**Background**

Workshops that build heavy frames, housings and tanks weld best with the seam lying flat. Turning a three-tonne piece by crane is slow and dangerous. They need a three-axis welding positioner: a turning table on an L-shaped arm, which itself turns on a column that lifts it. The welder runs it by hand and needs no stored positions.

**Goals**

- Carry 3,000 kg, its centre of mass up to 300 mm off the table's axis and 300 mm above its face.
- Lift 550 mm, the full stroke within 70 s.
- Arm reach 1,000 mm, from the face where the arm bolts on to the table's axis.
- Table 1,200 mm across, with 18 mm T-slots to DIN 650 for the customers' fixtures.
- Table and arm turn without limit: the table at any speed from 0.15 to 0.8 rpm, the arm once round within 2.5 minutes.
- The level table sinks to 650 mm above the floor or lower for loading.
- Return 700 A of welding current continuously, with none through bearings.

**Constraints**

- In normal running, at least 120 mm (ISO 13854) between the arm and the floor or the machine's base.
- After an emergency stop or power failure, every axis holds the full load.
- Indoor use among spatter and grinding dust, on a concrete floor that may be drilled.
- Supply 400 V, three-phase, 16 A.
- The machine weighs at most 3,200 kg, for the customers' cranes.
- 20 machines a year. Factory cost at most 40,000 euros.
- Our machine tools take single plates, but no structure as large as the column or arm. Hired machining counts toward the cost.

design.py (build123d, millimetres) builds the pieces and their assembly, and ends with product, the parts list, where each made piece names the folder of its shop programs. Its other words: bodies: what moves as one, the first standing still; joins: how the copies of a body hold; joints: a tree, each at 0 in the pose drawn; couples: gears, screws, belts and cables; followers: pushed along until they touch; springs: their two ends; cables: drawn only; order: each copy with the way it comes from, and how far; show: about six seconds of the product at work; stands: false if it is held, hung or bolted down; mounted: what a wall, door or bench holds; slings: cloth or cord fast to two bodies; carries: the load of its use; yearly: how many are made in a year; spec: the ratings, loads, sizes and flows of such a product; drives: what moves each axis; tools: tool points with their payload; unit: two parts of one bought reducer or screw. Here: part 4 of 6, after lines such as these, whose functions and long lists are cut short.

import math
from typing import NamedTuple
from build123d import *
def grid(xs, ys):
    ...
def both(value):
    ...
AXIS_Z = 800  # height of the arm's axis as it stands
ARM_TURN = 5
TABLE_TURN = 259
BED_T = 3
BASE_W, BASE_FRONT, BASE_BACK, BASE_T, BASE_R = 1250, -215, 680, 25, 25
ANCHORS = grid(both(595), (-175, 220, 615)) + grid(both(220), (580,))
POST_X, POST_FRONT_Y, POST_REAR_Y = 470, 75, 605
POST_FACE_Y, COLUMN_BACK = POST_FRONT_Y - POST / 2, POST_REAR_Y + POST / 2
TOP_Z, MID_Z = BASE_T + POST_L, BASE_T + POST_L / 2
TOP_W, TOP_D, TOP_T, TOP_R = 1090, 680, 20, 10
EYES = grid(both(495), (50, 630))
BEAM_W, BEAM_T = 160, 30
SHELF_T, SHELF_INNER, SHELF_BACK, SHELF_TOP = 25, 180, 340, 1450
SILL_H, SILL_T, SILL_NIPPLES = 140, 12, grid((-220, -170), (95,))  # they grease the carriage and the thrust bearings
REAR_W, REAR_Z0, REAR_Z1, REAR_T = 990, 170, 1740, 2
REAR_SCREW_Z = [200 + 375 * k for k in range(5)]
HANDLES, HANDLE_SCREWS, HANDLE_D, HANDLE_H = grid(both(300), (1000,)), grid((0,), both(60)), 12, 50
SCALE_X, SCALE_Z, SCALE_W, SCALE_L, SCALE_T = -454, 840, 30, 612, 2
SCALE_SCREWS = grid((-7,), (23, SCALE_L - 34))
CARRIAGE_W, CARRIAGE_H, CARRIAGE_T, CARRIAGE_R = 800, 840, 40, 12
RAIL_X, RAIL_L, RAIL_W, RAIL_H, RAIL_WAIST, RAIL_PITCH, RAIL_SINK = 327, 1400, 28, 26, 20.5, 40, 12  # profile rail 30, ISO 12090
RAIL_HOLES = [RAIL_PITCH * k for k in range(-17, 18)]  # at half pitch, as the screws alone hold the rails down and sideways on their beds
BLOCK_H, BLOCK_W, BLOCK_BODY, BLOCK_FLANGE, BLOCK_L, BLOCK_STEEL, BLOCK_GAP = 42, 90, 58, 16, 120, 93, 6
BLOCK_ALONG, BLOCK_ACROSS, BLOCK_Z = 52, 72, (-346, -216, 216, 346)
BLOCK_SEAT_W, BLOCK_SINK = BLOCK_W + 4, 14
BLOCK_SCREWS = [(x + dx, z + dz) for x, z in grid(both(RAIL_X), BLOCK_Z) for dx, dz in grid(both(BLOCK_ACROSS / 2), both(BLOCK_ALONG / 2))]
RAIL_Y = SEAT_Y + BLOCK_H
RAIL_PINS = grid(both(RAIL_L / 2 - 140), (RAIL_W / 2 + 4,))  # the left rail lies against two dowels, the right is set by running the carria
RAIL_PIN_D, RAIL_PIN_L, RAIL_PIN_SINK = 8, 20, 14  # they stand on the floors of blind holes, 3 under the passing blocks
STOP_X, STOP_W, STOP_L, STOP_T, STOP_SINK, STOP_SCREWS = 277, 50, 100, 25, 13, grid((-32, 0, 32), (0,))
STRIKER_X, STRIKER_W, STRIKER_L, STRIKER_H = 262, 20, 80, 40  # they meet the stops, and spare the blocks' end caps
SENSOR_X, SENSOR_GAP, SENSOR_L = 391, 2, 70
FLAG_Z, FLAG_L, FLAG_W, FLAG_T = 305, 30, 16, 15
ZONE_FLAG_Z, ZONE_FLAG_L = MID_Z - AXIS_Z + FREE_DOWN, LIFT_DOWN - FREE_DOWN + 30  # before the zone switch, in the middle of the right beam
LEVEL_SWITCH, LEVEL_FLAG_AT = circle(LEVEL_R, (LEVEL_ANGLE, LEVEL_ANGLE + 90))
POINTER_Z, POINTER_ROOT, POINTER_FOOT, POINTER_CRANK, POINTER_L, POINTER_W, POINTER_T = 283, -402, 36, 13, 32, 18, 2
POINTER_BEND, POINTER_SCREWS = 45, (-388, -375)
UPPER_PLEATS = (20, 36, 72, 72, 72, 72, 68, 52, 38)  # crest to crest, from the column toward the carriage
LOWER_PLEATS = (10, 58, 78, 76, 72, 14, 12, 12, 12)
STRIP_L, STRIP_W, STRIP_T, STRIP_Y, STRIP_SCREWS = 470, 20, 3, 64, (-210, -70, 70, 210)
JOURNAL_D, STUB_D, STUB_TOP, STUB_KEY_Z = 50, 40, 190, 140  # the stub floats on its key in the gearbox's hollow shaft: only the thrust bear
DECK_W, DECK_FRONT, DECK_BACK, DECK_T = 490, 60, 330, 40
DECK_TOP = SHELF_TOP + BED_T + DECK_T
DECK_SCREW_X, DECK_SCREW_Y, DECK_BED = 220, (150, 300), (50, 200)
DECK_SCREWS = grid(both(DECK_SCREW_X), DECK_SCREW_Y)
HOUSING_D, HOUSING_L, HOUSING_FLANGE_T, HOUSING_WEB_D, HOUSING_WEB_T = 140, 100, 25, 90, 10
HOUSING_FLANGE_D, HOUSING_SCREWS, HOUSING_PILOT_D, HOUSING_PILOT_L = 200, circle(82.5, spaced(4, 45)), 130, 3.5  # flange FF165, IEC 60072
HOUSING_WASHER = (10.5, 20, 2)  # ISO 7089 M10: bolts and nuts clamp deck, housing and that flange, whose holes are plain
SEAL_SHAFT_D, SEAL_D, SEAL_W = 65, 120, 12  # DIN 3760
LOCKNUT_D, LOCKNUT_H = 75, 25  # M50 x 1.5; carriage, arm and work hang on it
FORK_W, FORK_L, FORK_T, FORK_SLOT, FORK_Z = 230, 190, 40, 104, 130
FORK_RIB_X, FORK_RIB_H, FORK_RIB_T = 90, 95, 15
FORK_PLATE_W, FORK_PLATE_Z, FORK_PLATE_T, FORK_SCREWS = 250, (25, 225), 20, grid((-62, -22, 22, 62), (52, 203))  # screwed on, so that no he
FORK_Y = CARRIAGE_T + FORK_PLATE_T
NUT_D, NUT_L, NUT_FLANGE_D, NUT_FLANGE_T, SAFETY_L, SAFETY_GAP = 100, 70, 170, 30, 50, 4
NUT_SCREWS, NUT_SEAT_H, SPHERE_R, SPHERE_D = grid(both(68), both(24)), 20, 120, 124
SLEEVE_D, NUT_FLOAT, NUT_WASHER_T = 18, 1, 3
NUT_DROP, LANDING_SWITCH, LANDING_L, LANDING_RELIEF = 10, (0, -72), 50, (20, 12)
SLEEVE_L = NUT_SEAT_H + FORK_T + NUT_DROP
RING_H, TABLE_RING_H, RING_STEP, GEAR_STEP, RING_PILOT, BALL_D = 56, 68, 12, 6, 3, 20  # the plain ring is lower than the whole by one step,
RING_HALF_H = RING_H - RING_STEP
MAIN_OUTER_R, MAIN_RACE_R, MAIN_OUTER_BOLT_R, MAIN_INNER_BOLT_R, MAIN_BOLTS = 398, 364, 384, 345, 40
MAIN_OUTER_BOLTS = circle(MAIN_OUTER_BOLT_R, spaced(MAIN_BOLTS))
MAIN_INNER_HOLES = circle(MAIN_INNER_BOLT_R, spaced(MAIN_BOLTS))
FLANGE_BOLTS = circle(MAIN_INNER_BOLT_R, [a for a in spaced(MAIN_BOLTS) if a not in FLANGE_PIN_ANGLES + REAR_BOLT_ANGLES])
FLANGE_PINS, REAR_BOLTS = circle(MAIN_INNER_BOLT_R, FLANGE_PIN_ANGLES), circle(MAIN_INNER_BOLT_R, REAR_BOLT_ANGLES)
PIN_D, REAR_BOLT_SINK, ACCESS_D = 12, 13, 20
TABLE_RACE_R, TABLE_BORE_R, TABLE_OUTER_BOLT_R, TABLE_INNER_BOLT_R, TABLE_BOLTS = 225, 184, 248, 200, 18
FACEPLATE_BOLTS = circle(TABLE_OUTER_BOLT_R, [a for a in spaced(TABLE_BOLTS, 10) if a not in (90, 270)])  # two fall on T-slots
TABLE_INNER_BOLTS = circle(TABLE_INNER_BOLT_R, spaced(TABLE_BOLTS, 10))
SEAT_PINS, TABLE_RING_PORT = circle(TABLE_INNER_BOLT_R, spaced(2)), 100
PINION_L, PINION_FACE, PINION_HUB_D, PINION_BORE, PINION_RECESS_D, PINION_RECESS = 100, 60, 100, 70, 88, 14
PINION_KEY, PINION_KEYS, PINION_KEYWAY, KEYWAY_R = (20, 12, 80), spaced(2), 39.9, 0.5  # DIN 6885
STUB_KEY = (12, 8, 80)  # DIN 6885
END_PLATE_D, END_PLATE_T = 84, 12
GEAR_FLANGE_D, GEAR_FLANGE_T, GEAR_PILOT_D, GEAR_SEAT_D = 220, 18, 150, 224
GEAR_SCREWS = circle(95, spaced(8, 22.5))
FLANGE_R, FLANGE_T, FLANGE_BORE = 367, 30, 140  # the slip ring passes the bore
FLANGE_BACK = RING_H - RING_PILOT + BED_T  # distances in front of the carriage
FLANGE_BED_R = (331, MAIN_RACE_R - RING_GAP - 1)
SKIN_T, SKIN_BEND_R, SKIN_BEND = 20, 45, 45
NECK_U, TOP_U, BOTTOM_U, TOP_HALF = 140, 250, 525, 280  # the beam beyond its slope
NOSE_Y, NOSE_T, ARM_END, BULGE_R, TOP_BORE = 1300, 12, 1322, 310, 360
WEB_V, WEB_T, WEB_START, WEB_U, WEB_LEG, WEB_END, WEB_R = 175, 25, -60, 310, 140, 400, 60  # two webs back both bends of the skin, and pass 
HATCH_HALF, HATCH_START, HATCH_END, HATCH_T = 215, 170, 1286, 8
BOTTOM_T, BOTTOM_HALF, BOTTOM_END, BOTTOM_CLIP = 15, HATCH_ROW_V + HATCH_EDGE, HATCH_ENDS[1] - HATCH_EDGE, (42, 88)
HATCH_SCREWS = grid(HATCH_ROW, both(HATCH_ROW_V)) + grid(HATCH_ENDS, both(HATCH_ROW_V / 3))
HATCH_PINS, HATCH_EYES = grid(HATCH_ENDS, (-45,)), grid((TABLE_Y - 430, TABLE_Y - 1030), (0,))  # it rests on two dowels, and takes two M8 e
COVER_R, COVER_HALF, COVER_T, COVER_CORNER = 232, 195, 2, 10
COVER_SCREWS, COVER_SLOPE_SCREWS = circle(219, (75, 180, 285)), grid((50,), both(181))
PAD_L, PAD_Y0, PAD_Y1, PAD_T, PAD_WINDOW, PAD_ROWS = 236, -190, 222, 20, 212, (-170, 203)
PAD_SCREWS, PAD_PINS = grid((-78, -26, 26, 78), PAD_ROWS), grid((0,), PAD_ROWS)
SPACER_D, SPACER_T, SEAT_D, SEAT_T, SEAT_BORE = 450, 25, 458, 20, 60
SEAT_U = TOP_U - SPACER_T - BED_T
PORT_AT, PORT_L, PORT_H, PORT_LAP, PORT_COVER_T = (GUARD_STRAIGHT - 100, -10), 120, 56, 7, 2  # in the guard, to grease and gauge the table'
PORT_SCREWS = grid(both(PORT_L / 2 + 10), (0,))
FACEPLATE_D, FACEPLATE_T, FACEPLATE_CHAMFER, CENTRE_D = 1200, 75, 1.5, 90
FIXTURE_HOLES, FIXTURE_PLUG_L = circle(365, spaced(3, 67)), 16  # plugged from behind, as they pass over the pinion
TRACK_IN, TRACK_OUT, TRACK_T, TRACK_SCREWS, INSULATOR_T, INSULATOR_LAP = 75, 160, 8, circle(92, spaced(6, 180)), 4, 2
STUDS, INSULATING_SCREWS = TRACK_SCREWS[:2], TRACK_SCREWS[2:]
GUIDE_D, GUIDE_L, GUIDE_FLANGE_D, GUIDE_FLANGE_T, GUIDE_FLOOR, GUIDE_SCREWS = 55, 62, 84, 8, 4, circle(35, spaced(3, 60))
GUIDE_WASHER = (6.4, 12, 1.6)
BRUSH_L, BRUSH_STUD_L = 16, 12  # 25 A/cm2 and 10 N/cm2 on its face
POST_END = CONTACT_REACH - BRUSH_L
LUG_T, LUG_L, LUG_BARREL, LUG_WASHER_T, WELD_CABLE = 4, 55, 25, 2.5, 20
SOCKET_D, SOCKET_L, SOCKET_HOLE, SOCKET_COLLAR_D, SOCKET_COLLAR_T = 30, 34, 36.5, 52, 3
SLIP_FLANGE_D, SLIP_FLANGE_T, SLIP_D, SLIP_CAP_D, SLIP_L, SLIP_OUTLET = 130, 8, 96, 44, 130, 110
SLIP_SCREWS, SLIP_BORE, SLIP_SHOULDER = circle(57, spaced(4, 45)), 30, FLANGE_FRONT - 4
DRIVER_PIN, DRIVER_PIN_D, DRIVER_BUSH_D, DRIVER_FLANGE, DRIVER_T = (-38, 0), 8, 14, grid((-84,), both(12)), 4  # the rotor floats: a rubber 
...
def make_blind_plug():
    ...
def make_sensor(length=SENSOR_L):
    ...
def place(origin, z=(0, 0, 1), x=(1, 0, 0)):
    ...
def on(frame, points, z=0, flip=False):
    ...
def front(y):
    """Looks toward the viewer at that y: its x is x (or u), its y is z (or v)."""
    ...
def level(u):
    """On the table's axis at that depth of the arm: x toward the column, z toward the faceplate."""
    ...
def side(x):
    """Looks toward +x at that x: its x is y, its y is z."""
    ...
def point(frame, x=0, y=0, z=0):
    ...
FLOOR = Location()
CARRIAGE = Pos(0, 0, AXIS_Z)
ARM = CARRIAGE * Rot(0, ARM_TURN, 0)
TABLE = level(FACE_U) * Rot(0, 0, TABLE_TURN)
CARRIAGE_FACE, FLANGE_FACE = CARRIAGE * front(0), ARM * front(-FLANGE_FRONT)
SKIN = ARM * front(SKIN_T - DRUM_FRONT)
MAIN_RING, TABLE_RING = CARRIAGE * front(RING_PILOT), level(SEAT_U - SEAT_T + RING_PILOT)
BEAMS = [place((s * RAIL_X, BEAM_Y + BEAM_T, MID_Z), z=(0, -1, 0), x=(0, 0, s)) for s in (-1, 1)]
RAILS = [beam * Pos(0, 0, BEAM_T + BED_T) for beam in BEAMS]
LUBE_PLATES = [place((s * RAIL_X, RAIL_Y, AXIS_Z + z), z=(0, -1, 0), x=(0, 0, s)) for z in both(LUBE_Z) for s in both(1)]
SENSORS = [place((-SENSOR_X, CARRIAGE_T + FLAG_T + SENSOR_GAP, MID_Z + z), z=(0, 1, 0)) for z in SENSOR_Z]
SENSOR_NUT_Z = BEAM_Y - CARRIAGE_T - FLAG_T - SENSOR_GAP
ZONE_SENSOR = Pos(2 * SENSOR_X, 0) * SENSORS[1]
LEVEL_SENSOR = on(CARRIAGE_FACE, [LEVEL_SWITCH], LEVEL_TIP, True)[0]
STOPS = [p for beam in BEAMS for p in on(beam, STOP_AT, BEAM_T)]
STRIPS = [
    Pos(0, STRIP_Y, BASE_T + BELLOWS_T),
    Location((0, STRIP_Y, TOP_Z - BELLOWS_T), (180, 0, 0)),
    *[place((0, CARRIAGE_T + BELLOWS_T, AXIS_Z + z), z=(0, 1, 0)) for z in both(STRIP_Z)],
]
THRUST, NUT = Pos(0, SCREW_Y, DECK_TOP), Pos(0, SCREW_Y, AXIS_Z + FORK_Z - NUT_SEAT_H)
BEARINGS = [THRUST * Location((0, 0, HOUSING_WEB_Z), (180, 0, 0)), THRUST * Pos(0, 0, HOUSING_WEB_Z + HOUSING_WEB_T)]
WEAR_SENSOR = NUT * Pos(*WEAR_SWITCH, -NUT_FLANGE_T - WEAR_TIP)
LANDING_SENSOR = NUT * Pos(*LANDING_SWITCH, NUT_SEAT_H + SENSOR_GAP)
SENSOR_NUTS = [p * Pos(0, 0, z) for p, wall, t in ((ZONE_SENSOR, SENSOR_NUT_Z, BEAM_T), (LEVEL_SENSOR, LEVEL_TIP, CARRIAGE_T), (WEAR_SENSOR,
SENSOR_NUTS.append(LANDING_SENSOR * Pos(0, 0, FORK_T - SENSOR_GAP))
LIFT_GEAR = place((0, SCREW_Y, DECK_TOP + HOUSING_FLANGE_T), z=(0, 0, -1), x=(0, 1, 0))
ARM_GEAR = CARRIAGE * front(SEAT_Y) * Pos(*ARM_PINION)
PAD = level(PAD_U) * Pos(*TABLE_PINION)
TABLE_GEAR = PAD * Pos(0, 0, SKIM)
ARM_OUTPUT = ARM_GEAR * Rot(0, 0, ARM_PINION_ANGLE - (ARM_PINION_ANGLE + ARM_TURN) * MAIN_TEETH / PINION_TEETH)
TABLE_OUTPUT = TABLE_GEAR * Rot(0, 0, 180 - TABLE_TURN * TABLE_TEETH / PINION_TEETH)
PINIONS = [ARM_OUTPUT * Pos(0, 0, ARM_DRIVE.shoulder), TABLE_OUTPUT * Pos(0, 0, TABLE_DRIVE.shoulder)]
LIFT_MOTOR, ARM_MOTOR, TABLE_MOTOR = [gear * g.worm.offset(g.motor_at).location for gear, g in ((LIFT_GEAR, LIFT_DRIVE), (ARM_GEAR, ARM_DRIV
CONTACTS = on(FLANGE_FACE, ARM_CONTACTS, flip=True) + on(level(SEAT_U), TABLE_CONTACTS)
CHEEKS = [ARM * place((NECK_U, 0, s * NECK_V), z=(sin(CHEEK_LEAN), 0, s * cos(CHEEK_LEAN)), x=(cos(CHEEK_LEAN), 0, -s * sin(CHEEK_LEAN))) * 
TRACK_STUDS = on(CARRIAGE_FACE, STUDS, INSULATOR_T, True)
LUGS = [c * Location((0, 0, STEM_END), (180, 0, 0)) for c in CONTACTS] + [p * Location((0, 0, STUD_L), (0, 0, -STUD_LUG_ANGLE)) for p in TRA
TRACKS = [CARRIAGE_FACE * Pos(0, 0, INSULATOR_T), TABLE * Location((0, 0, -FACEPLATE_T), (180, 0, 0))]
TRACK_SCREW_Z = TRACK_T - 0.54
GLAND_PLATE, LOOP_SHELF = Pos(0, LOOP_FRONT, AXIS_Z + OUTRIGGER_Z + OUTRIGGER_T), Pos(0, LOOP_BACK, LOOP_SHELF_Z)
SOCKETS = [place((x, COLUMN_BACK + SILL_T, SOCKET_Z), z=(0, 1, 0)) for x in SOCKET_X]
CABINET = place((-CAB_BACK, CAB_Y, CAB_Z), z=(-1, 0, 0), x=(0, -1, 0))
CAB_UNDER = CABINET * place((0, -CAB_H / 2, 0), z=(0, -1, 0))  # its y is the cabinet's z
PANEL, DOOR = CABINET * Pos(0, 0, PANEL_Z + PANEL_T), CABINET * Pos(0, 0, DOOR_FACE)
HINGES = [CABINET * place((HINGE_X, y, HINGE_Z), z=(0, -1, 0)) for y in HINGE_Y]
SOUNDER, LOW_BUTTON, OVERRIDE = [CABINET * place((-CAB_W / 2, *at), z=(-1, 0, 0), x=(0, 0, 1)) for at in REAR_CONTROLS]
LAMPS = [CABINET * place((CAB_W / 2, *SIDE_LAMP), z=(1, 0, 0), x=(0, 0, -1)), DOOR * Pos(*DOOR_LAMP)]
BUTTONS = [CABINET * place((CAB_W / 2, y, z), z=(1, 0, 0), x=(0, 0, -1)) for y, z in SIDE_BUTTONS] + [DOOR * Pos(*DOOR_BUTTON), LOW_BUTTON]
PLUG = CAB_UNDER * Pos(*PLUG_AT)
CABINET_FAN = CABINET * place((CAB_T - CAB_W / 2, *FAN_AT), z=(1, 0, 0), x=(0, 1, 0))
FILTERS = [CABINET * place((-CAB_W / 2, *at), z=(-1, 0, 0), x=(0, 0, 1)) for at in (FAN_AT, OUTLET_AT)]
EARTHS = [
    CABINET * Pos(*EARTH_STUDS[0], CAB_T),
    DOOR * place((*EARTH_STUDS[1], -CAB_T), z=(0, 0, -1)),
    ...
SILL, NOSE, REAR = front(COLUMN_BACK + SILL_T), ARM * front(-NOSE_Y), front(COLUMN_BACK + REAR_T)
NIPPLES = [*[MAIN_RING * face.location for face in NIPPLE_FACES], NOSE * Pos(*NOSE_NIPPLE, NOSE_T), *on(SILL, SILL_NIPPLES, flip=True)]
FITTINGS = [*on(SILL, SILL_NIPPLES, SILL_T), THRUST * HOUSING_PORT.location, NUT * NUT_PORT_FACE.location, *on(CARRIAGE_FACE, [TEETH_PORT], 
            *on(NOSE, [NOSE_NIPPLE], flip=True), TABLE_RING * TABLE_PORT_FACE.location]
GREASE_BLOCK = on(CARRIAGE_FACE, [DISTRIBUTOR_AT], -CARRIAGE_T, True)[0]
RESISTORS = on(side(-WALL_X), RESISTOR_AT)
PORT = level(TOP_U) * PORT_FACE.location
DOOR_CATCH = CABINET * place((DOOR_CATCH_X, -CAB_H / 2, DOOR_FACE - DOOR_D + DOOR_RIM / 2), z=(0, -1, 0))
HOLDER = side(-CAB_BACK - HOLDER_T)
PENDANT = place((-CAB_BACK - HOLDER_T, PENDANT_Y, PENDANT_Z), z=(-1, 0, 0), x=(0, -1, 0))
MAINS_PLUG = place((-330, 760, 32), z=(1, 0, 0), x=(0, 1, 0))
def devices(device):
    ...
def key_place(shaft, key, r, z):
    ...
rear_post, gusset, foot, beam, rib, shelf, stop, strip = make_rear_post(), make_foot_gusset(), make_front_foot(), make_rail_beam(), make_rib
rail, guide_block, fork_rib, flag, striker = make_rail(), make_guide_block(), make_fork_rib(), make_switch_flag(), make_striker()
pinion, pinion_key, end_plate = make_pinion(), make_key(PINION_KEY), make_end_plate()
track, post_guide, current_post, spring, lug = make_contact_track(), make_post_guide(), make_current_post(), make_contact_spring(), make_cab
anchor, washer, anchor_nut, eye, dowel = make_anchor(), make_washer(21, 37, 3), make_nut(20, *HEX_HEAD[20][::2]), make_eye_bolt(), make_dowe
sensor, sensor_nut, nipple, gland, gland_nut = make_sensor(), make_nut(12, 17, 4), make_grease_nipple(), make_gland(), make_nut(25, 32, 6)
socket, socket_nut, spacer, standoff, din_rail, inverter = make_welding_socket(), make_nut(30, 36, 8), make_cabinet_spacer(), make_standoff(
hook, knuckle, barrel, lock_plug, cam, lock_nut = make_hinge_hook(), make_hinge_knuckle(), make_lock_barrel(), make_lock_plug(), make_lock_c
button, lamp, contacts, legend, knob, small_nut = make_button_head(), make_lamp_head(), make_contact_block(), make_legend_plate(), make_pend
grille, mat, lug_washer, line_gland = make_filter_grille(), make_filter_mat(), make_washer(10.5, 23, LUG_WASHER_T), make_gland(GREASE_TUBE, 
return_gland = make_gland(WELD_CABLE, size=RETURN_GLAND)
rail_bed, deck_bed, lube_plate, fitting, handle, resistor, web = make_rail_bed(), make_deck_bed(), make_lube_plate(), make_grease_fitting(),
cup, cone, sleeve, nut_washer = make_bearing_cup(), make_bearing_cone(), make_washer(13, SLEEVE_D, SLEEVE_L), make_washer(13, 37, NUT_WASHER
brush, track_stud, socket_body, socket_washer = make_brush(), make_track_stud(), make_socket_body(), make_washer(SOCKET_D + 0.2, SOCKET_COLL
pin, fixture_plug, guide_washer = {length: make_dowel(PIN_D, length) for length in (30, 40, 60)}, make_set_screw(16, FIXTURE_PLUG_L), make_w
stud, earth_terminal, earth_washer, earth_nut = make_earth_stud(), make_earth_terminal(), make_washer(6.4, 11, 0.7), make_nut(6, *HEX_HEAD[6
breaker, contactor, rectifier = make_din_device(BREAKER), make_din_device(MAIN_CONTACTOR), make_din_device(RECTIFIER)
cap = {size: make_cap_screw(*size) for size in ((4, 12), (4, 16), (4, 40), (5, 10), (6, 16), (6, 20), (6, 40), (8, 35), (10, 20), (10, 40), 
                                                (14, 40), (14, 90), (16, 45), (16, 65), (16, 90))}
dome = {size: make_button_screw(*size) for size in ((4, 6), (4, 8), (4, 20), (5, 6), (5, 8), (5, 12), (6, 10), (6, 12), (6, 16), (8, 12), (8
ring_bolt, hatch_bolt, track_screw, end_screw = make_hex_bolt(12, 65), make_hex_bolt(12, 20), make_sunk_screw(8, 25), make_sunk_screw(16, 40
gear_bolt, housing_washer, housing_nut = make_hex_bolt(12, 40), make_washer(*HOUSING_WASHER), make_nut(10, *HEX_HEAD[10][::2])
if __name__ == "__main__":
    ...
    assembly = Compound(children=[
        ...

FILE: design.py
        REAR * make_rear_cover(),  # Rear cover-1
        *[p * dome[8, 12] for p in on(REAR, grid(both(POST_X), REAR_SCREW_Z), flip=True)],  # Rear cover screw
        *[p * handle for p in on(REAR, HANDLES, flip=True)],  # Handle
        *[p * dome[6, 10] for p in on(REAR, around(HANDLES, HANDLE_SCREWS), REAR_T)],  # Handle screw
        *[p * resistor for p in RESISTORS],  # Braking resistor
        *[p * cap[5, 10] for r in RESISTORS for p in on(r, RESISTOR_SCREWS, 2)],  # Resistor screw
        *[p * anchor for p in on(FLOOR, ANCHORS)],  # Floor anchor
        *[p * washer for p in on(FLOOR, ANCHORS, BASE_T)],  # Anchor washer
        *[p * anchor_nut for p in on(FLOOR, ANCHORS, BASE_T + 3)],  # Anchor nut
        *[p * Rot(0, 0, turn) * eye for p, turn in zip(on(FLOOR, EYES, TOP_Z + TOP_T), (60, -60, -60, 60))],  # Lifting eye
        *[p * dowel for p in on(BEAMS[0], RAIL_PINS, BEAM_T - RAIL_PIN_SINK)],  # Rail dowel
        *[p * Pos(0, 0, BEAM_T) * rail_bed for p in BEAMS],  # Rail bed
        *[p * rail for p in RAILS],  # Rail
        *[p * cap[8, 35] for r in RAILS for p in on(r, grid(RAIL_HOLES, (0,)), RAIL_H - RAIL_SINK)],  # Rail screw
        *[place((x, RAIL_Y, AXIS_Z + z), z=(0, -1, 0), x=(0, 0, 1)) * guide_block for z in BLOCK_Z for x in both(RAIL_X)],  # Guide block
        *[p * lube_plate for p in LUBE_PLATES],  # Lube plate
        *[p * stop for p in STOPS],  # End stop
        *[p * cap[12, 30] for s in STOPS for p in on(s, STOP_SCREWS, STOP_T - STOP_SINK)],  # End stop screw
        *[p * sensor for p in SENSORS],  # Limit switch
        *[p * Pos(0, 0, z) * sensor_nut for z in (SENSOR_NUT_Z - 4, SENSOR_NUT_Z + BEAM_T) for p in SENSORS],  # Limit switch nut
        ZONE_SENSOR * sensor,  # Zone switch-1
        LEVEL_SENSOR * sensor,  # Level switch-1
        WEAR_SENSOR * sensor,  # Wear switch-1
        LANDING_SENSOR * make_sensor(LANDING_L),  # Landing switch-1
        *[p * sensor_nut for p in SENSOR_NUTS],  # Limit switch nut
        front(POST_FACE_Y) * Pos(SCALE_X, SCALE_Z) * make_scale(),  # Scale-1
        *[p * dome[4, 8] for p in on(front(POST_FACE_Y), [(SCALE_X + x, SCALE_Z + z) for x, z in SCALE_SCREWS], SCALE_T)],  # Scale screw
        Pos(0, 0, BASE_T) * make_bellows(AXIS_Z - CARRIAGE_H / 2 - BASE_T, LOWER_PLEATS),  # Lower bellows-1
        Location((0, 0, TOP_Z), (0, 180, 0)) * make_bellows(TOP_Z - AXIS_Z - CARRIAGE_H / 2, UPPER_PLEATS),  # Upper bellows-1
        *[p * strip for p in STRIPS],  # Bellows strip
        *[p * dome[6, 16] for s in STRIPS for p in on(s, grid(STRIP_SCREWS, (0,)), STRIP_T)],  # Bellows screw

        *[Pos(x, 0, SHELF_TOP) * deck_bed for x in both(DECK_SCREW_X)],  # Deck bed
        Pos(0, 0, DECK_TOP - DECK_T) * make_deck(),  # Deck-1
        *[p * cap[16, 65] for p in on(FLOOR, DECK_SCREWS, DECK_TOP)],  # Deck screw
        THRUST * make_thrust_housing(),  # Thrust housing-1
        *[p * cap[10, 100] for p in on(THRUST, HOUSING_SCREWS, -DECK_T, True)],  # Housing screw
        *[p * housing_washer for p in on(THRUST, HOUSING_SCREWS, HOUSING_FLANGE_T + GEAR_FLANGE_T)],  # Housing washer
        *[p * housing_nut for p in on(THRUST, HOUSING_SCREWS, HOUSING_FLANGE_T + GEAR_FLANGE_T + HOUSING_WASHER[2])],  # Housing nut
        THRUST * Location((0, 0, SEAL_W - HOUSING_L), (180, 0, 0)) * make_thrust_seal(),  # Thrust seal-1
        *[p * cup for p in BEARINGS],  # Thrust bearing cup
        *[p * cone for p in BEARINGS],  # Thrust bearing cone
        THRUST * Pos(0, 0, LOCKNUT_Z) * make_locknut(),  # Locknut-1
        THRUST * make_lead_screw(),  # Lead screw-1
        key_place(THRUST, STUB_KEY, STUB_D / 2, STUB_KEY_Z) * make_key(STUB_KEY),  # Screw key-1
        NUT * make_load_nut(),  # Load nut-1
        NUT * Pos(0, 0, -NUT_FLANGE_T - SAFETY_GAP) * make_safety_nut(),  # Safety nut-1
        NUT * make_nut_seat(),  # Nut seat-1
        *[p * sleeve for p in on(NUT, NUT_SCREWS)],  # Nut sleeve
        *[p * nut_washer for p in on(NUT, NUT_SCREWS, SLEEVE_L)],  # Nut washer
        *[p * cap[12, 100] for p in on(NUT, NUT_SCREWS, SLEEVE_L + NUT_WASHER_T)],  # Nut screw
        LIFT_GEAR * make_gear_case(LIFT_DRIVE),  # Lift gear case-1
        LIFT_GEAR * Rot(0, 0, 90) * make_gear_output(LIFT_DRIVE),  # Lift gear output-1
        LIFT_GEAR * Location((0, 0, -LIFT_DRIVE.neck - LIFT_DRIVE.width), (180, 0, 0)) * make_slip_clutch(),  # Lift slip clutch-1
        LIFT_MOTOR * make_motor(LIFT_DRIVE),  # Lift motor-1
        LIFT_MOTOR * make_rotor(LIFT_DRIVE),  # Lift rotor-1
        LIFT_MOTOR * Pos(0, 0, motor_body_l(LIFT_DRIVE)) * make_brake(LIFT_DRIVE),  # Lift brake-1
        LIFT_MOTOR * Pos(0, 0, motor_body_l(LIFT_DRIVE)) * make_cowl(LIFT_DRIVE),  # Lift fan cowl-1

        CARRIAGE_FACE * make_carriage_plate(),  # Carriage plate-1
        *[p * cap[10, 40] for p in on(CARRIAGE_FACE, BLOCK_SCREWS, -BLOCK_SINK)],  # Block screw
        CARRIAGE * front(FORK_Y) * make_fork_plate(),  # Fork plate-1
        *[p * cap[16, 45] for p in on(CARRIAGE_FACE, FORK_SCREWS, -FORK_Y, True)],  # Fork screw
        CARRIAGE * Pos(0, 0, FORK_Z) * make_nut_fork(),  # Nut fork-1
        *[side(x) * Pos(FORK_Y, AXIS_Z + FORK_Z) * fork_rib for x in (-FORK_RIB_X - FORK_RIB_T, FORK_RIB_X)],  # Fork rib
        CARRIAGE * Pos(0, 0, OUTRIGGER_Z) * make_outrigger(),  # Outrigger-1
        *[p * flag for p in on(CARRIAGE_FACE, grid((-SENSOR_X,), both(FLAG_Z)), -CARRIAGE_T, True)],  # Switch flag
        on(CARRIAGE_FACE, [(SENSOR_X, ZONE_FLAG_Z + ZONE_FLAG_L / 2)], -CARRIAGE_T, True)[0] * make_switch_flag(ZONE_FLAG_L),  # Zone flag-1
        *[p * striker for p in on(CARRIAGE_FACE, grid(both(STRIKER_X), both((CARRIAGE_H - STRIKER_L) / 2)), -CARRIAGE_T, True)],  # Striker
        CARRIAGE_FACE * Location((POINTER_ROOT, POINTER_Z, POINTER_T), (0, 180, 0)) * make_pointer(),  # Pointer-1
        *[p * dome[5, 12] for p in on(CARRIAGE_FACE, grid(POINTER_SCREWS, (POINTER_Z,)), POINTER_T)],  # Pointer screw
        GLAND_PLATE * make_gland_plate(),  # Gland plate-1
        *[p * cap[10, 20] for p in on(GLAND_PLATE * Pos(0, -LOOP_FRONT), OUTRIGGER_SCREWS, GLAND_PLATE_T)],  # Gland plate screw
        *[p * gland for plate in (GLAND_PLATE, LOOP_SHELF) for p in on(plate, grid(MOTOR_GLAND_X, (0,)), GLAND_PLATE_T)],  # Loop gland
        *[p * return_gland for plate in (GLAND_PLATE, LOOP_SHELF) for p in on(plate, grid(RETURN_GLAND_X, (0,)), GLAND_PLATE_T)],  # Return gland
        *[plate * Pos(GLAND_X[4], 0, GLAND_PLATE_T) * line_gland for plate in (GLAND_PLATE, LOOP_SHELF)],  # Line gland
        ARM_GEAR * make_gear_case(ARM_DRIVE),  # Arm gear case-1
        ARM_OUTPUT * make_gear_output(ARM_DRIVE),  # Arm gear output-1
        ARM_MOTOR * make_motor(ARM_DRIVE),  # Arm motor-1
        ARM_MOTOR * make_rotor(ARM_DRIVE),  # Arm rotor-1
        ARM_MOTOR * Pos(0, 0, motor_body_l(ARM_DRIVE)) * make_brake(ARM_DRIVE),  # Arm brake-1
        ARM_MOTOR * Pos(0, 0, motor_body_l(ARM_DRIVE)) * make_cowl(ARM_DRIVE),  # Arm fan cowl-1
        *[p * gear_bolt for p in on(ARM_GEAR, GEAR_SCREWS, -GEAR_FLANGE_T, True)],  # Arm gear screw
        *[p * pinion for p in PINIONS],  # Pinion
        *[key_place(p * Rot(0, 0, a), PINION_KEY, PINION_BORE / 2, (PINION_L - PINION_RECESS - 1) / 2) * pinion_key for p in PINIONS for a in PINION_KEYS],  # Pinion key
        *[p * Pos(0, 0, PINION_L - PINION_RECESS) * end_plate for p in PINIONS],  # End plate
        *[p * Pos(0, 0, PINION_L - PINION_RECESS + END_PLATE_T - 0.2) * end_screw for p in PINIONS],  # End screw
        MAIN_RING * make_main_outer_ring(),  # Main ring outer-1
        MAIN_RING * Rot(0, 0, -ARM_TURN) * make_main_inner_ring(),  # Main ring inner-1
        MAIN_RING * make_ball_row(MAIN_RACE_R, RING_H),  # Main ring balls-1
        MAIN_RING * make_lip_seal(MAIN_RACE_R, 1, RING_HALF_H - 4, RING_HALF_H),  # Main ring seal-1
        *[p * ring_bolt for p in on(MAIN_RING, MAIN_OUTER_BOLTS, RING_HALF_H)],  # Main ring bolt
        *[p * nipple for p in NIPPLES],  # Grease nipple
        *[p * fitting for p in FITTINGS],  # Grease fitting
        GREASE_BLOCK * make_distributor(),  # Grease distributor-1
        *[p * cap[6, 40] for p in on(GREASE_BLOCK, DISTRIBUTOR_SCREWS, DISTRIBUTOR[2])],  # Distributor screw
        CARRIAGE_FACE * make_slip_ring_stator(),  # Slip ring stator-1
        ARM * front(0) * make_slip_ring_rotor(),  # Slip ring rotor-1
        *[p * cap[6, 20] for p in on(CARRIAGE_FACE, SLIP_SCREWS, SLIP_FLANGE_T)],  # Slip ring screw
        *[p * track for p in TRACKS],  # Contact track
        CARRIAGE_FACE * make_track_insulator(),  # Track insulator-1
        *[p * track_stud for p in TRACK_STUDS],  # Track stud
        *[p * track_screw for p in on(TRACKS[0], STUDS, TRACK_SCREW_Z) + on(TRACKS[1], TRACK_SCREWS, TRACK_SCREW_Z)],  # Track screw
        *[p * track_screw for p in on(TRACKS[0], INSULATING_SCREWS, TRACK_SCREW_Z)],  # Insulating screw

        ARM * front(-FLANGE_BACK) * make_arm_flange(),  # Arm flange-1
        ARM * front(BED_T - FLANGE_BACK) * make_ring_bed(*FLANGE_BED_R, MAIN_INNER_HOLES, CLEARANCE[12]),  # Flange bed-1
        *[p * pin[40] for p in on(FLANGE_FACE, FLANGE_PINS, -FLANGE_T - 20)],  # Flange dowel
        *[p * cap[12, 55] for p in on(FLANGE_FACE, FLANGE_BOLTS)],  # Flange bolt
        *[p * cap[12, 55] for p in on(ARM * front(RING_PILOT), REAR_BOLTS, GEAR_STEP + REAR_BOLT_SINK, True)],  # Rear flange bolt
        on(FLANGE_FACE, [LEVEL_FLAG_AT], -FLANGE_T, True)[0] * make_level_flag(),  # Level flag-1
        FLANGE_FACE * make_drum_shell(),  # Drum shell-1
        SKIN * make_arm_skin(),  # Arm skin-1
        CHEEKS[0] * make_cheek(),  # Cheek-1
        CHEEKS[1] * make_mirror_cheek(),  # Mirror cheek-1
        *[ARM * Pos(0, 0, v) * web for v in (-WEB_V - WEB_T, WEB_V)],  # Neck web
        ARM * front(-NOSE_Y) * make_arm_nose(),  # Arm nose-1
        level(BOTTOM_U + BOTTOM_T) * make_arm_bottom(),  # Arm bottom-1
        level(BOTTOM_U + BOTTOM_T + HATCH_T) * make_hatch(),  # Hatch-1
        *[p * hatch_bolt for p in on(level(BOTTOM_U + BOTTOM_T + HATCH_T), HATCH_SCREWS, flip=True)],  # Hatch bolt
        *[p * pin[30] for p in on(level(BOTTOM_U), HATCH_PINS, flip=True)],  # Hatch dowel
        PAD * Pos(0, 0, PAD_T) * make_pad_bed(),  # Pad bed-1
        PAD * make_gear_pad(),  # Gear pad-1
        *[p * cap[14, 40] for p in on(PAD, PAD_SCREWS, flip=True)],  # Pad screw
        *[p * pin[40] for p in on(PAD, PAD_PINS)],  # Pad dowel
        level(TOP_U) * make_ring_spacer(),  # Ring spacer-1
        level(SEAT_U + BED_T) * make_ring_bed(TOP_BORE / 2, SPACER_D / 2, TABLE_INNER_BOLTS + SEAT_PINS, CLEARANCE[16]),  # Seat bed-1
        *[p * pin[60] for p in on(level(TOP_U), SEAT_PINS)],  # Seat dowel
        level(SEAT_U) * make_ring_seat(),  # Ring seat-1
        level(TOP_U) * make_spatter_guard(),  # Spatter guard-1
        PORT * make_port_cover(),  # Port cover-1
        *[p * dome[5, 6] for p in on(PORT, PORT_SCREWS, PORT_COVER_T)],  # Port screw
        SKIN * Pos(0, 0, SKIN_T) * make_drum_cover(),  # Drum cover-1
        *[p * dome[6, 12] for p in on(SKIN, COVER_SCREWS, SKIN_T + COVER_T) + on(SKIN * SKIN_SLOPE.location, COVER_SLOPE_SCREWS, SKIN_T + COVER_T)],  # Cover screw
        FLANGE_FACE * make_slip_ring_driver(),  # Slip ring driver-1
        FLANGE_FACE * Pos(*DRIVER_PIN) * make_driver_bush(),  # Driver bush-1
        *[p * cap[6, 16] for p in on(FLANGE_FACE, DRIVER_FLANGE, DRIVER_T)],  # Driver screw
        *[p * post_guide for p in CONTACTS],  # Post guide
        *[p * guide_washer for c in CONTACTS for p in on(c, GUIDE_SCREWS, -GUIDE_FLANGE_T, True)],  # Guide washer
        *[p * cap[6, 20] for c in CONTACTS for p in on(c, GUIDE_SCREWS, -GUIDE_FLANGE_T - GUIDE_WASHER[2], True)],  # Guide screw
        *[p * current_post for p in CONTACTS],  # Current post
        *[p * Pos(0, 0, POST_END) * brush for p in CONTACTS],  # Brush
        *[p * Pos(0, 0, GUIDE_FLOOR) * spring for p in CONTACTS],  # Contact spring
        *[p * lug for p in LUGS],  # Cable lug
        *[p * Pos(0, 0, LUG_T) * lug_washer for p in LUGS],  # Lug washer
        *[p * Pos(0, 0, LUG_T + LUG_WASHER_T) * cap[10, 20] for p in LUGS],  # Lug screw
        TABLE_GEAR * make_gear_case(TABLE_DRIVE),  # Table gear case-1
        TABLE_OUTPUT * make_gear_output(TABLE_DRIVE),  # Table gear output-1
        TABLE_MOTOR * make_motor(TABLE_DRIVE),  # Table motor-1
        TABLE_MOTOR * make_rotor(TABLE_DRIVE),  # Table rotor-1
        TABLE_MOTOR * Pos(0, 0, motor_body_l(TABLE_DRIVE)) * make_brake(TABLE_DRIVE),  # Table brake-1
        TABLE_MOTOR * Pos(0, 0, motor_body_l(TABLE_DRIVE)) * make_cowl(TABLE_DRIVE),  # Table fan cowl-1
        *[p * cap[12, 35] for p in on(PAD, GEAR_SCREWS, PAD_T)],  # Table gear screw
        TABLE_RING * make_table_inner_ring(),  # Table ring inner-1
        TABLE_RING * Rot(0, 0, TABLE_TURN) * make_table_outer_ring(),  # Table ring outer-1
        TABLE_RING * make_ball_row(TABLE_RACE_R, TABLE_RING_H),  # Table ring balls-1
        TABLE_RING * make_lip_seal(TABLE_RACE_R - 0.1, -1, GEAR_STEP, GEAR_STEP + 4),  # Table ring seal-1
        *[p * cap[16, 90] for p in on(level(TOP_U + SKIN_T), TABLE_INNER_BOLTS, flip=True)],  # Table ring bolt
        TABLE * make_faceplate(),  # Faceplate-1
        *[p * cap[14, 90] for p in on(TABLE, FACEPLATE_BOLTS, RING_PILOT - FACEPLATE_T - TABLE_RING_H + GEAR_STEP, True)],  # Faceplate bolt
        *[p * fixture_plug for p in on(TABLE, FIXTURE_HOLES, -FACEPLATE_T, True)],  # Fixture plug
        *[p * socket_body for p in SOCKETS],  # Socket body
        *[p * Pos(0, 0, SOCKET_COLLAR_T) * socket for p in SOCKETS],  # Welding socket
        *[p * Pos(0, 0, -SILL_T - SOCKET_COLLAR_T) * socket_washer for p in SOCKETS],  # Socket washer
        *[p * Pos(0, 0, -SILL_T - SOCKET_COLLAR_T - 8) * socket_nut for p in SOCKETS],  # Socket nut

        CABINET * make_cabinet_shell(),  # Cabinet shell-1
        CAB_UNDER * Pos(0, 0, -CAB_H) * make_cabinet_roof(),  # Cabinet roof-1
        CAB_UNDER * Pos(0, 0, -CAB_T) * make_cabinet_floor(),  # Cabinet floor-1
        CABINET * Pos(0, 0, CAB_D - CAB_T) * make_cabinet_frame(),  # Cabinet frame-1
        CABINET * Pos(0, 0, CAB_D) * make_seal_rim(),  # Seal rim-1
        DOOR * Pos(0, 0, -CAB_T) * make_door_seal(),  # Door seal-1
        CABINET_FAN * make_cabinet_fan(),  # Cabinet fan-1
        *[p * mat for p in FILTERS],  # Filter mat
        *[p * grille for p in FILTERS],  # Filter grille
        *[p * cap[4, 40] for p in on(FILTERS[0], FAN_SCREWS, FILTER_T)],  # Fan screw
        *[p * cap[4, 16] for p in on(FILTERS[1], FAN_SCREWS, FILTER_T)],  # Filter screw

        *[p * small_nut for p in on(CABINET_FAN, FAN_SCREWS, FAN_T) + on(FILTERS[1], FAN_SCREWS, -CAB_T, True)],  # Filter nut
        *[p * stud for p in EARTHS],  # Earth stud
        *[p * Pos(0, 0, 1) * earth_terminal for p in EARTHS],  # Earth terminal
        *[p * Pos(0, 0, 2) * earth_washer for p in EARTHS],  # Earth washer
        *[p * Pos(0, 0, 2.7) * earth_nut for p in EARTHS],  # Earth nut
        DOOR * Rot(0, 180, 0) * make_door(),  # Door-1
        DOOR_CATCH * Location((0, 0, -CAB_T), (180, 0, 0)) * make_clinch_nut(),  # Door catch nut-1
        DOOR_CATCH * dome[4, 20],  # Door catch screw-1
        *[p * hook for p in HINGES],  # Hinge hook
        *[p * knuckle for p in HINGES],  # Hinge knuckle
        *[p * barrel for p in on(DOOR, LOCKS)],  # Lock barrel
        *[p * lock_plug for p in on(DOOR, LOCKS)],  # Lock plug
        *[p * cam for p in on(DOOR, LOCKS, -LOCK_GRIP)],  # Lock cam
        *[p * dome[5, 8] for p in on(DOOR, LOCKS, -LOCK_GRIP - CAM_T, True)],  # Cam screw
        *[p * lock_nut for p in on(DOOR, LOCKS, -CAB_T - 3)],  # Lock nut
        *[p * spacer for p in on(CABINET, CAB_SCREWS, -SPACER_L) + on(HOLDER, HOLDER_SCREWS, HOLDER_T)],  # Spacer
        *[p * cap[8, 35] for p in on(CABINET, CAB_SCREWS, CAB_T)],  # Cabinet screw
        CABINET * Pos(*CAB_DUCT, CAB_T) * make_duct_sleeve(),  # Duct sleeve-1
        *[p * standoff for p in on(CABINET, PANEL_SCREWS)],  # Standoff
        PANEL * Pos(0, 0, -PANEL_T) * make_mounting_panel(),  # Mounting panel-1
        *[p * dome[6, 10] for p in on(PANEL, PANEL_SCREWS)],  # Panel screw
        *[p * din_rail for p in on(PANEL, grid((0,), DIN_Y[:2]))],  # DIN rail
        PANEL * Pos(SHORT_DIN_X, DIN_Y[2]) * make_din_rail(SHORT_DIN_L, SHORT_DIN_SCREWS),  # Short DIN rail-1
        *[p * dome[4, 6] for p in on(PANEL, DIN_RAIL_SCREWS, 1)],  # DIN rail screw
        *[p * inverter for p in on(PANEL, INVERTER_AT)],  # Inverter
        *[p * dome[4, 8] for i in on(PANEL, INVERTER_AT) for p in on(i, INVERTER_SCREWS, 3)],  # Inverter screw
        *[p * breaker for p in devices(BREAKER)],  # Circuit breaker
        devices(MOTOR_SWITCH)[0] * make_din_device(MOTOR_SWITCH),  # Motor protection switch-1
        *[p * contactor for p in devices(MAIN_CONTACTOR) + devices(LIFT_CONTACTOR)],  # Contactor
        devices(SAFETY_RELAY)[0] * make_din_device(SAFETY_RELAY),  # Safety relay-1
        devices(SUPPLY)[0] * make_din_device(SUPPLY),  # Control supply-1
        *[p * rectifier for p in devices(LIFT_RECTIFIER) + devices(RECTIFIER)],  # Brake rectifier
        devices(LOAD_MONITOR)[0] * make_din_device(LOAD_MONITOR),  # Load monitor-1
        devices(PHASE_RELAY)[0] * make_din_device(PHASE_RELAY),  # Phase relay-1
        devices(INTERLOCK)[0] * make_din_device(INTERLOCK),  # Interlock relay-1
        devices(TERMINALS)[0] * make_din_device(TERMINALS),  # Terminal row-1
        *[p * legend for p in (*BUTTONS, OVERRIDE, LAMPS[1])],  # Legend plate
        *[p * Pos(0, 0, LEGEND_T) * button for p in BUTTONS],  # Push button
        *[p * Pos(0, 0, -CAB_T) * contacts for p in BUTTONS],  # Button contacts
        *[p * Pos(0, 0, z) * lamp for p, z in zip(LAMPS, (0, LEGEND_T))],  # Lamp
        *[p * Pos(0, 0, -CAB_T) * contacts for p in LAMPS],  # Lamp holder
        OVERRIDE * Pos(0, 0, LEGEND_T) * make_key_head(),  # Override key switch-1
        OVERRIDE * Pos(0, 0, -CAB_T) * contacts,  # Override contacts-1
        SOUNDER * make_sounder_head(),  # Sounder-1
        SOUNDER * Pos(0, 0, -CAB_T) * contacts,  # Sounder body-1
        DOOR * Pos(*MAIN_SWITCH) * make_switch_plate(),  # Main switch plate-1
        DOOR * Pos(*MAIN_SWITCH) * make_switch_knob(),  # Main switch knob-1
        DOOR * Pos(*MAIN_SWITCH, -CAB_T) * make_contact_block(50, 54, 62),  # Main switch contacts-1
        CAB_UNDER * Pos(*MAINS_GLAND) * gland,  # Mains gland-1
        CAB_UNDER * Pos(*BLIND_PLUG) * make_blind_plug(),  # Breather plug-1
        *[p * gland_nut for p in on(CAB_UNDER, (MAINS_GLAND, BLIND_PLUG), -CAB_T - 6)],  # Gland nut
        MAINS_PLUG * make_mains_plug(),  # Mains plug-1
        PLUG * make_plug_base(),  # Pendant socket-1
        PLUG * make_plug_hood(),  # Pendant plug-1
        *[p * cap[4, 12] for p in on(PLUG, PLUG_SCREWS, 4)],  # Socket screw
        *[p * small_nut for p in on(PLUG, PLUG_SCREWS, -CAB_T, True)],  # Socket screw nut
        HOLDER * make_pendant_holder(),  # Pendant holder-1
        *[p * dome[8, 40] for p in on(HOLDER, HOLDER_SCREWS, flip=True)],  # Holder screw
        PENDANT * make_pendant_case(),  # Pendant-1
        *[PENDANT * p * knob for p in PENDANT_SEATS[:3]],  # Pendant knob
        *[PENDANT * p * knob for p in PENDANT_SEATS[3:]],  # Speed knob
        PENDANT * place((0, PENDANT_H / 2, PENDANT_MID), z=(0, 1, 0)) * make_stop_button(),  # Emergency stop-1
    ])


# ---------------------------------------------------------------- product
S355, DC01, S235, C45 = "structural steel S355", "steel DC01", "mild steel S235", "steel C45"
BLUE, YELLOW, GREY, MOTOR_GREY = "#14287a paint", "#e2a800 paint", "#c9c9c2 paint", "#56616b paint"


def copies(piece, count, first=1):
    return [f"{piece}-{k}" for k in range(first, first + count)]


def ones(*pieces):
    return [f"{piece}-1" for piece in pieces]


def made(material, finish, *pieces):
    return {piece: {"folder": piece.lower().replace(" ", "_"), "material": material, "finish": finish} for piece in pieces}


def bought(name, material, finish, grams, threads=()):
    return {"bought": name, "material": material, "finish": finish, "grams": grams, **({"threads": list(threads)} if threads else {})}


def standard(name, *pieces, finish="zinc steel"):
    return {piece: {"bought": name, "finish": finish} for piece in pieces}


def female(d, z0, z1, at=((0, 0),), pitch=None):
    return [{"male": False, "d": d, "pitch": pitch or PITCH[d], "from": [x, y, z0], "to": [x, y, z1]} for x, y in at]


def male(d, z0, z1, pitch=None):
    return [{"male": True, "d": d, "pitch": pitch or PITCH[d], "from": [0, 0, z0], "to": [0, 0, z1]}]


def port(face, depth):
    return [{"male": False, "d": 8, "pitch": PITCH[8], "from": point(face.location), "to": point(face.location, z=-depth)}]


GEARMOTOR_PARTS = ("gear case", "gear output", "motor", "rotor", "brake", "fan cowl")


def gearmotor(axis, g, name, kilograms):
    shaft_end = g.shoulder + PINION_L - PINION_RECESS - 1
    threads = (female(12, 0, -GEAR_FLANGE_T, gear_flange_holes(g)) if g.tapped else (), () if g.hollow else female(16, shaft_end, shaft_end - 36), (), (), (), ())
    materials = ("cast iron", "alloy steel 42CrMo4", "aluminium", "steel C45", "mild steel", "mild steel")
    finishes = (MOTOR_GREY, "steel", MOTOR_GREY, "steel", "blackened steel", "black paint")
    return {f"{axis} {part}": bought(name, m, f, round(kg * 1000), t) for part, m, f, kg, t in zip(GEARMOTOR_PARTS, materials, finishes, kilograms, threads)}


def gearmotor_copies(axis, parts=GEARMOTOR_PARTS):
    return ones(*[f"{axis} {part}" for part in parts])


GEARMOTOR_FIXED = ("gear case", "motor", "brake", "fan cowl")
GUIDE_SET = "profile rail 30, 1400 long, drilled at half pitch (40), with four long flanged carriages of 47.3 kN and two lubrication plates"
SCREW_SET = "lead screw Tr 70 x 10, machined ends, ground seal land, with bronze flange nut on a spherical seat, and safety nut, 100 kN"
LIFT_SET = "worm gearbox 23:1, flange FF165 with plain holes, hollow shaft 40, built-in slip clutch set to 410 N m, with brake motor 100L 400 V 3 kW 1430 rpm, brake 40 N m"
BEARING_SET = "taper roller bearing 31310, 50 x 110 x 29.25, 120 kN static"
MAIN_SET = "four-point ball slewing ring 796 x 56, sealed, 150 kNm static; inner teeth module 6 z 106, 50 wide, shifted 0.5, flanks and roots induction-hardened to 55 HRC"
TABLE_SET = "four-point ball slewing ring 570 x 68, sealed, 55 kNm static; outer teeth module 6 z 94, 62 wide, shifted -0.5, flanks and roots induction-hardened to 55 HRC"
RESIN = "steel-filled epoxy levelling resin, 150 MPa in compression"
SLIP_SET = "slip ring, 8 ways, 500 V 16 A"
BUTTON_SET = "industrial push button 22 mm, momentary, flush, 2 NO, 24 V"
LAMP_SET = "signal lamp 22 mm, LED, 24 V, green"
KEY_SET = "key switch 22 mm, spring return, 1 NO and 2 NC, 24 V"
SOUNDER_SET = "panel sounder 22 mm, 24 V 20 mA, pulsed, 85 dB"
SWITCH_SET = "main switch 3-pole 400 V 32 A, red and yellow, lockable, for a 22 mm hole"
PENDANT_SET = "pendant station 24 V with four magnet feet of 110 N, three spring-return selectors, two speed potentiometers and emergency stop 2 NC"
PLUG_SET = "heavy-duty connector size 10 B, 24 poles, keyed, with locking lever"
LOCK_SET = "quarter-turn cabinet lock 19 x 22, with detents"
SENSOR_SET = "inductive limit switch M12 x 1, 24 V, 4 mm, NC, with nuts"
SOCKET_SET = "welding panel socket 95-120 mm2, 600 A, with insulating body and washer"
GLAND_SET = "cable gland M25 x 1.5, nylon, for cable of 9 to 17 mm"

PIECES = {
    **made(S355, BLUE, "Base plate", "Scale post", "Front post", "Rear post", "Left wall", "Right wall", "Top plate", "Foot gusset", "Rail beam", "Rib", "Shelf", "Sill", "Loop shelf", "Deck"),
    **made(DC01, BLUE, "Rear cover"),
    **made(S355, YELLOW, "Front foot", "Carriage plate", "Fork plate", "Nut fork", "Fork rib", "Outrigger", "Switch flag", "Zone flag", "Striker"),
    **made(S355, YELLOW, "Arm flange", "Level flag", "Neck web", "Drum shell", "Arm skin", "Cheek", "Mirror cheek", "Arm nose", "Arm bottom", "Hatch", "Gear pad", "Ring spacer", "Ring seat"),
    **made(S235, YELLOW, "Spatter guard"),
    **made(DC01, YELLOW, "Drum cover", "Port cover"),
    **made(DC01, GREY, "Cabinet shell", "Cabinet roof", "Cabinet floor", "Cabinet frame", "Seal rim", "Door"),
    **made("galvanised steel DX51D", "zinc steel", "Mounting panel"),
    **made(S235, "zinc steel", "Bellows strip", "Gland plate", "Slip ring driver", "Spacer", "End stop"),
    **made("phenolic laminate", "#6b4226 plastic", "Post guide", "Track insulator"),
    **made(S355, "#b01c1c paint", "Pointer"),
    **made(S235, "#3c4056 paint", "Pendant holder"),
    **made("aluminium 5052-H32", "anodised aluminium", "Scale"),
    **made(C45, "blackened steel", "Thrust housing", "End plate"),
    **made("alloy steel 42CrMo4", "oiled steel", "Pinion"),
    **made(S355, "oiled steel", "Faceplate"),
    **made("copper", "copper", "Contact track", "Current post", "Track stud"),
    **made("spring steel", "steel", "Contact spring"),
    # Screws from M8 up are of class 10.9, torqued; all in moving parts go in with medium threadlocker, but for the lug screws, which have spring washers
    **standard("ISO4762 M4x12", "Socket screw"), **standard("ISO10511 M4", "Socket screw nut", "Filter nut"),
    **standard("ISO4762 M5x10", "Resistor screw"), **standard("ISO4762 M6x16", "Driver screw"), **standard("ISO4762 M6x20", "Slip ring screw", "Guide screw"), **standard("ISO4762 M6x40", "Distributor screw"),
    **standard("ISO4762 M8x35", "Rail screw", finish="blackened steel"), **standard("ISO4762 M8x35", "Cabinet screw"),
    **standard("ISO4762 M10x20", "Gland plate screw", "Lug screw"), **standard("ISO4762 M12x30", "End stop screw"), **standard("ISO4762 M10x40", "Block screw", finish=YELLOW),
    **standard("ISO4762 M12x35", "Table gear screw"), **standard("ISO4017 M12x40", "Arm gear screw"), **standard("ISO4762 M14x40", "Pad screw", "Foot screw"),
    **standard("ISO4762 M12x55", "Flange bolt", finish=YELLOW), **standard("ISO4762 M12x55", "Rear flange bolt", finish="blackened steel"),
    **standard("ISO4762 M10x100", "Housing screw"), **standard("ISO7089 M10", "Housing washer"), **standard("ISO4032 M10", "Housing nut"),
    **standard("ISO4762 M12x100", "Nut screw"), **standard("ISO4762 M14x90", "Faceplate bolt", finish="blackened steel"),
    **standard("ISO4762 M16x45", "Fork screw"), **standard("ISO4762 M16x65", "Deck screw"), **standard("ISO4762 M16x90", "Table ring bolt", finish="blackened steel"),
    **standard("ISO4026 M16x16", "Fixture plug", finish="blackened steel"),
    **standard("ISO4017 M12x65", "Main ring bolt"), **standard("ISO4017 M12x20", "Hatch bolt"),
    **standard("ISO7380 M4x6", "DIN rail screw"), **standard("ISO7380 M4x8", "Scale screw", "Inverter screw"), **standard("ISO7380 M5x8", "Cam screw"), **standard("ISO7380 M5x12", "Pointer screw"),
    **standard("ISO7380 M4x20", "Door catch screw"), **standard("CLINCH M4", "Door catch nut"), **standard("ISO7380 M5x6", "Port screw"),
    **standard("ISO7380 M6x10", "Panel screw", "Handle screw"), **standard("ISO7380 M6x12", "Cover screw", finish=YELLOW), **standard("ISO7380 M6x16", "Bellows screw"),
    **standard("ISO7380 M8x12", "Rear cover screw"), **standard("ISO7380 M8x40", "Holder screw"),
    **standard("ISO10642 M8x25", "Track screw"), **standard("ISO7089 M6", "Guide washer"),
    "Insulating screw": bought("countersunk socket screw M8 x 25, glass-filled PPS", "PPS-GF40", "beige plastic", 2.7, male(8, -5, -25)),
    "End screw": bought("countersunk socket screw M16 x 40, DIN 7991", "steel", "blackened steel", 78, male(16, -9, -40)),
    **standard("ISO7089 M20", "Anchor washer"), **standard("ISO4032 M20", "Anchor nut"), **standard("ISO2338 8x20", "Rail dowel", finish="steel"),
    **standard("ISO2338 12x30", "Hatch dowel", finish="steel"), **standard("ISO2338 12x40", "Flange dowel", "Pad dowel", finish="steel"), **standard("ISO2338 12x60", "Seat dowel", finish="steel"),
    **{f"{seat} bed": bought(f"{RESIN}, {grams} g", "epoxy", "dark grey plastic", grams) for seat, grams in (("Rail", 240), ("Deck", 60), ("Flange", 390), ("Seat", 330), ("Pad", 380))},
    "Handle": bought("bow handle 120 x 12, tapped M6", "aluminium", "black anodised aluminium", 60, female(6, 0, 12, HANDLE_SCREWS)),
    "Floor anchor": bought("bonded floor anchor M20, 8.8", "steel", "zinc steel", 138, male(20, 0, ANCHOR_L)),
    "Lifting eye": bought("eye bolt DIN580 M20, 1200 kg", "steel", BLUE, 450, male(20, 0, -30)),
    "Rail": bought(GUIDE_SET, "bearing steel", "ground steel", 5900),
    "Guide block": bought(GUIDE_SET, "bearing steel", "ground steel", 1440, female(10, BLOCK_H, BLOCK_H - BLOCK_FLANGE, BLOCK_THREADS)),
    "Lube plate": bought(GUIDE_SET, "aluminium", "aluminium", 40),
    "Limit switch": bought(SENSOR_SET, "brass", "nickel", 40, male(12, 0, SENSOR_L - 6, 1)),
    **{piece: bought(f"inductive proximity switch M12 x 1, 24 V, 4 mm, {kind}, with nuts", "brass", "nickel", 40, male(12, 0, SENSOR_L - 6, 1))
       for piece, kind in (("Zone switch", "NC"), ("Level switch", "NO"), ("Wear switch", "factor 1: the same range on bronze as on steel, NC, flexible lead"))},
    "Landing switch": bought("inductive proximity switch M12 x 1, 50 long, 24 V, 4 mm, NO, flexible lead, with nut", "brass", "nickel", 30, male(12, 0, LANDING_L - 6, 1)),
    "Limit switch nut": bought("hex lock nut M12 x 1, 17 across flats, 4 high", "brass", "nickel", 4, female(12, 0, 4, pitch=1)),
    "Lower bellows": bought("pleated way cover 812 wide, 9 folds, spatter-proof coated fabric", "fabric", "#17171a fabric", 1500),
    "Upper bellows": bought("pleated way cover 812 wide, 9 folds, spatter-proof coated fabric, upper", "fabric", "#17171a fabric", 1500),
    "Thrust bearing cup": bought(BEARING_SET, "bearing steel", "steel", 410),
    "Thrust bearing cone": bought(BEARING_SET, "bearing steel", "steel", 790),
    "Thrust seal": bought("shaft seal DIN 3760 A 65 x 120 x 12, NBR", "rubber NBR", "black rubber", 110),
    "Locknut": bought("precision locknut M50 x 1.5, 75 x 25, locked by its own clamp screws, 128 kN", "steel", "blackened steel", 460, female(JOURNAL_D, 0, LOCKNUT_H, pitch=1.5)),
    "Lead screw": bought(SCREW_SET, C45, "steel", 27800, male(JOURNAL_D, LOCKNUT_Z, JOURNAL_TOP, 1.5)),
    "Load nut": bought(SCREW_SET, "bronze", "bronze", 7400, female(12, 0, -NUT_FLANGE_T, NUT_SCREWS) + port(NUT_PORT_FACE, 8)),
    "Nut seat": bought(SCREW_SET, C45, "steel", 1750),
    "Safety nut": bought(SCREW_SET, "bronze", "bronze", 2800),
    "Nut sleeve": bought("spacer sleeve 18 x 13 x 70, steel", "steel", "zinc steel", 67),
    "Nut washer": bought("large washer M12, 13 x 37 x 3, ISO 7093", "steel", "zinc steel", 22),
    "Screw key": bought("parallel key DIN6885 A 12 x 8 x 80", C45, "steel", 58),
    "Pinion key": bought("parallel key DIN6885 A 20 x 12 x 80", C45, "steel", 143),
    **gearmotor("Lift", LIFT_DRIVE, LIFT_SET, (15, 7, 17, 7, 4, 0.7)),
    "Lift slip clutch": bought(LIFT_SET, "steel", "blackened steel", 570),
    **gearmotor("Arm", ARM_DRIVE, "helical-worm gearbox 500:1, 3100 N m, 4800 N m for short, long flange neck, plain flange holes, shaft 70 for two keys, with brake motor 90L 400 V 1.5 kW 1420 rpm, brake 20 N m", (82, 32, 12, 6, 3, 0.5)),
    **gearmotor("Table", TABLE_DRIVE, "helical-worm gearbox 315:1, 2280 N m, 3600 N m for short, bearing hub, flange tapped M12, shaft 70 for two keys, with brake motor 100L 400 V 2.2 kW 1430 rpm, brake 28 N m, forced cooling 24 V 20 W", (57, 25, 16, 7, 4, 1.6)),
    "Main ring outer": bought(MAIN_SET, "alloy steel 42CrMo4", "steel", 22600, [thread for face in NIPPLE_FACES for thread in port(face, 9)]),
    "Main ring inner": bought(MAIN_SET, "alloy steel 42CrMo4", "blackened steel", 31000, female(12, RING_H, RING_H - 28, FLANGE_BOLTS)),
    "Main ring balls": bought(MAIN_SET, "bearing steel", "steel", 3400),
    "Main ring seal": bought(MAIN_SET, "rubber NBR", "black rubber", 30),
    "Table ring inner": bought(TABLE_SET, "alloy steel 42CrMo4", "steel", 19900, female(16, 0, 30, TABLE_INNER_BOLTS) + port(TABLE_PORT_FACE, 9)),
    "Table ring outer": bought(TABLE_SET, "alloy steel 42CrMo4", "steel", 34000),
    "Table ring balls": bought(TABLE_SET, "bearing steel", "steel", 2100),
    "Table ring seal": bought(TABLE_SET, "rubber NBR", "black rubber", 20),
    "Grease nipple": bought("grease nipple M8, DIN 71412 A, straight", "steel", "zinc steel", 5, male(8, 0, -5.5)),
    "Grease fitting": bought("high-pressure push-in fitting M8, for grease tube 6", "brass", "nickel", 12, male(8, 0, -5.5)),
    "Grease distributor": bought("progressive grease distributor, six outlets, push-in for tube 6", "steel", "zinc steel", 850),
    "Slip ring stator": bought(SLIP_SET, "aluminium", "aluminium", 700),
    "Slip ring rotor": bought(SLIP_SET, "aluminium", "black anodised aluminium", 900),
    "Driver bush": bought("rubber grommet for a 14 hole in 4 plate, bore 7.6", "rubber EPDM", "black rubber", 2),
    "Brush": bought("copper-graphite earthing brush 45 x 16, 400 A, with stud M10", "copper", "#5a4036 paint", 150, male(10, 0, -BRUSH_STUD_L)),
    "Cable lug": bought("tubular cable lug 120 mm2, M10", "copper", "tin", 70),
    "Lug washer": bought("conical spring washer M10, DIN 6796", "spring steel", "zinc steel", 6.4),  # drawn pressed flat
    "Welding socket": bought(SOCKET_SET, "brass", "brass", 160, male(SOCKET_D, 0, -SOCKET_L, 1.5)),
    "Socket body": bought(SOCKET_SET, "bakelite", "black plastic", 32),
    "Socket washer": bought(SOCKET_SET, "bakelite", "black plastic", 6),
    "Socket nut": bought("hex lock nut M30 x 1.5, 36 across flats, 8 high", "brass", "brass", 28, female(30, 0, 8, pitch=1.5)),
    "Loop gland": bought(GLAND_SET, "PA6", "black plastic", 19, male(25, 0, -8)),
    "Return gland": bought("cable gland M32 x 1.5, nylon, for cable of 11 to 21 mm", "PA6", "black plastic", 32, male(32, 0, -8)),
    "Line gland": bought("cable gland M25 x 1.5, nylon, with an insert for five lines of 4 to 6 mm", "PA6", "black plastic", 21, male(25, 0, -8)),
    "Mains gland": bought(GLAND_SET, "PA6", "black plastic", 19, male(25, 0, -8)),
    "Breather plug": bought("enclosure breather plug M25 x 1.5", "PA6", "light grey plastic", 12, male(25, 0, -8)),
    "Gland nut": bought("hex lock nut M25 x 1.5, 32 across flats, 6 high", "PA6", "grey plastic", 3, female(25, 0, 6)),
    "Mains plug": bought("CEE plug 5-pole 400 V 16 A", "PA6", "red plastic", 180),
    "Door seal": bought("foam door seal 10 x 6, self-adhesive", "foam", "black foam", 18),
    "Hinge hook": bought("weld-on hook with pin 5, for a concealed lift-off cabinet hinge", S235, GREY, 36),
    "Hinge knuckle": bought("weld-on knuckle, bore 5, for a concealed lift-off cabinet hinge", S235, GREY, 11),
    "Lock barrel": bought(LOCK_SET, "zinc", "chrome", 22, male(LOCK_D, 0, -16, 1)),
    "Lock plug": bought(LOCK_SET, "zinc", "chrome", 20, female(5, -LOCK_GRIP - CAM_T + 0.2, 9 - LOCK_GRIP)),
    "Lock cam": bought("flat cam 35 with lead-in and square 7, for a quarter-turn lock", "steel", "zinc steel", 11),
    "Lock nut": bought("hex lock nut M19 x 1, 22 across flats, 3 high", "steel", "zinc steel", 3, female(LOCK_D, 0, 3, pitch=1)),
    "Duct sleeve": bought("push-in cable sleeve 70 with pierced membrane, rubber", "rubber EPDM", "black rubber", 58),
    **standard("STANDOFF M6x10", "Standoff"), **standard("ISO4762 M4x40", "Fan screw"), **standard("ISO4762 M4x16", "Filter screw"), **standard("ISO4032 M6", "Earth nut"),
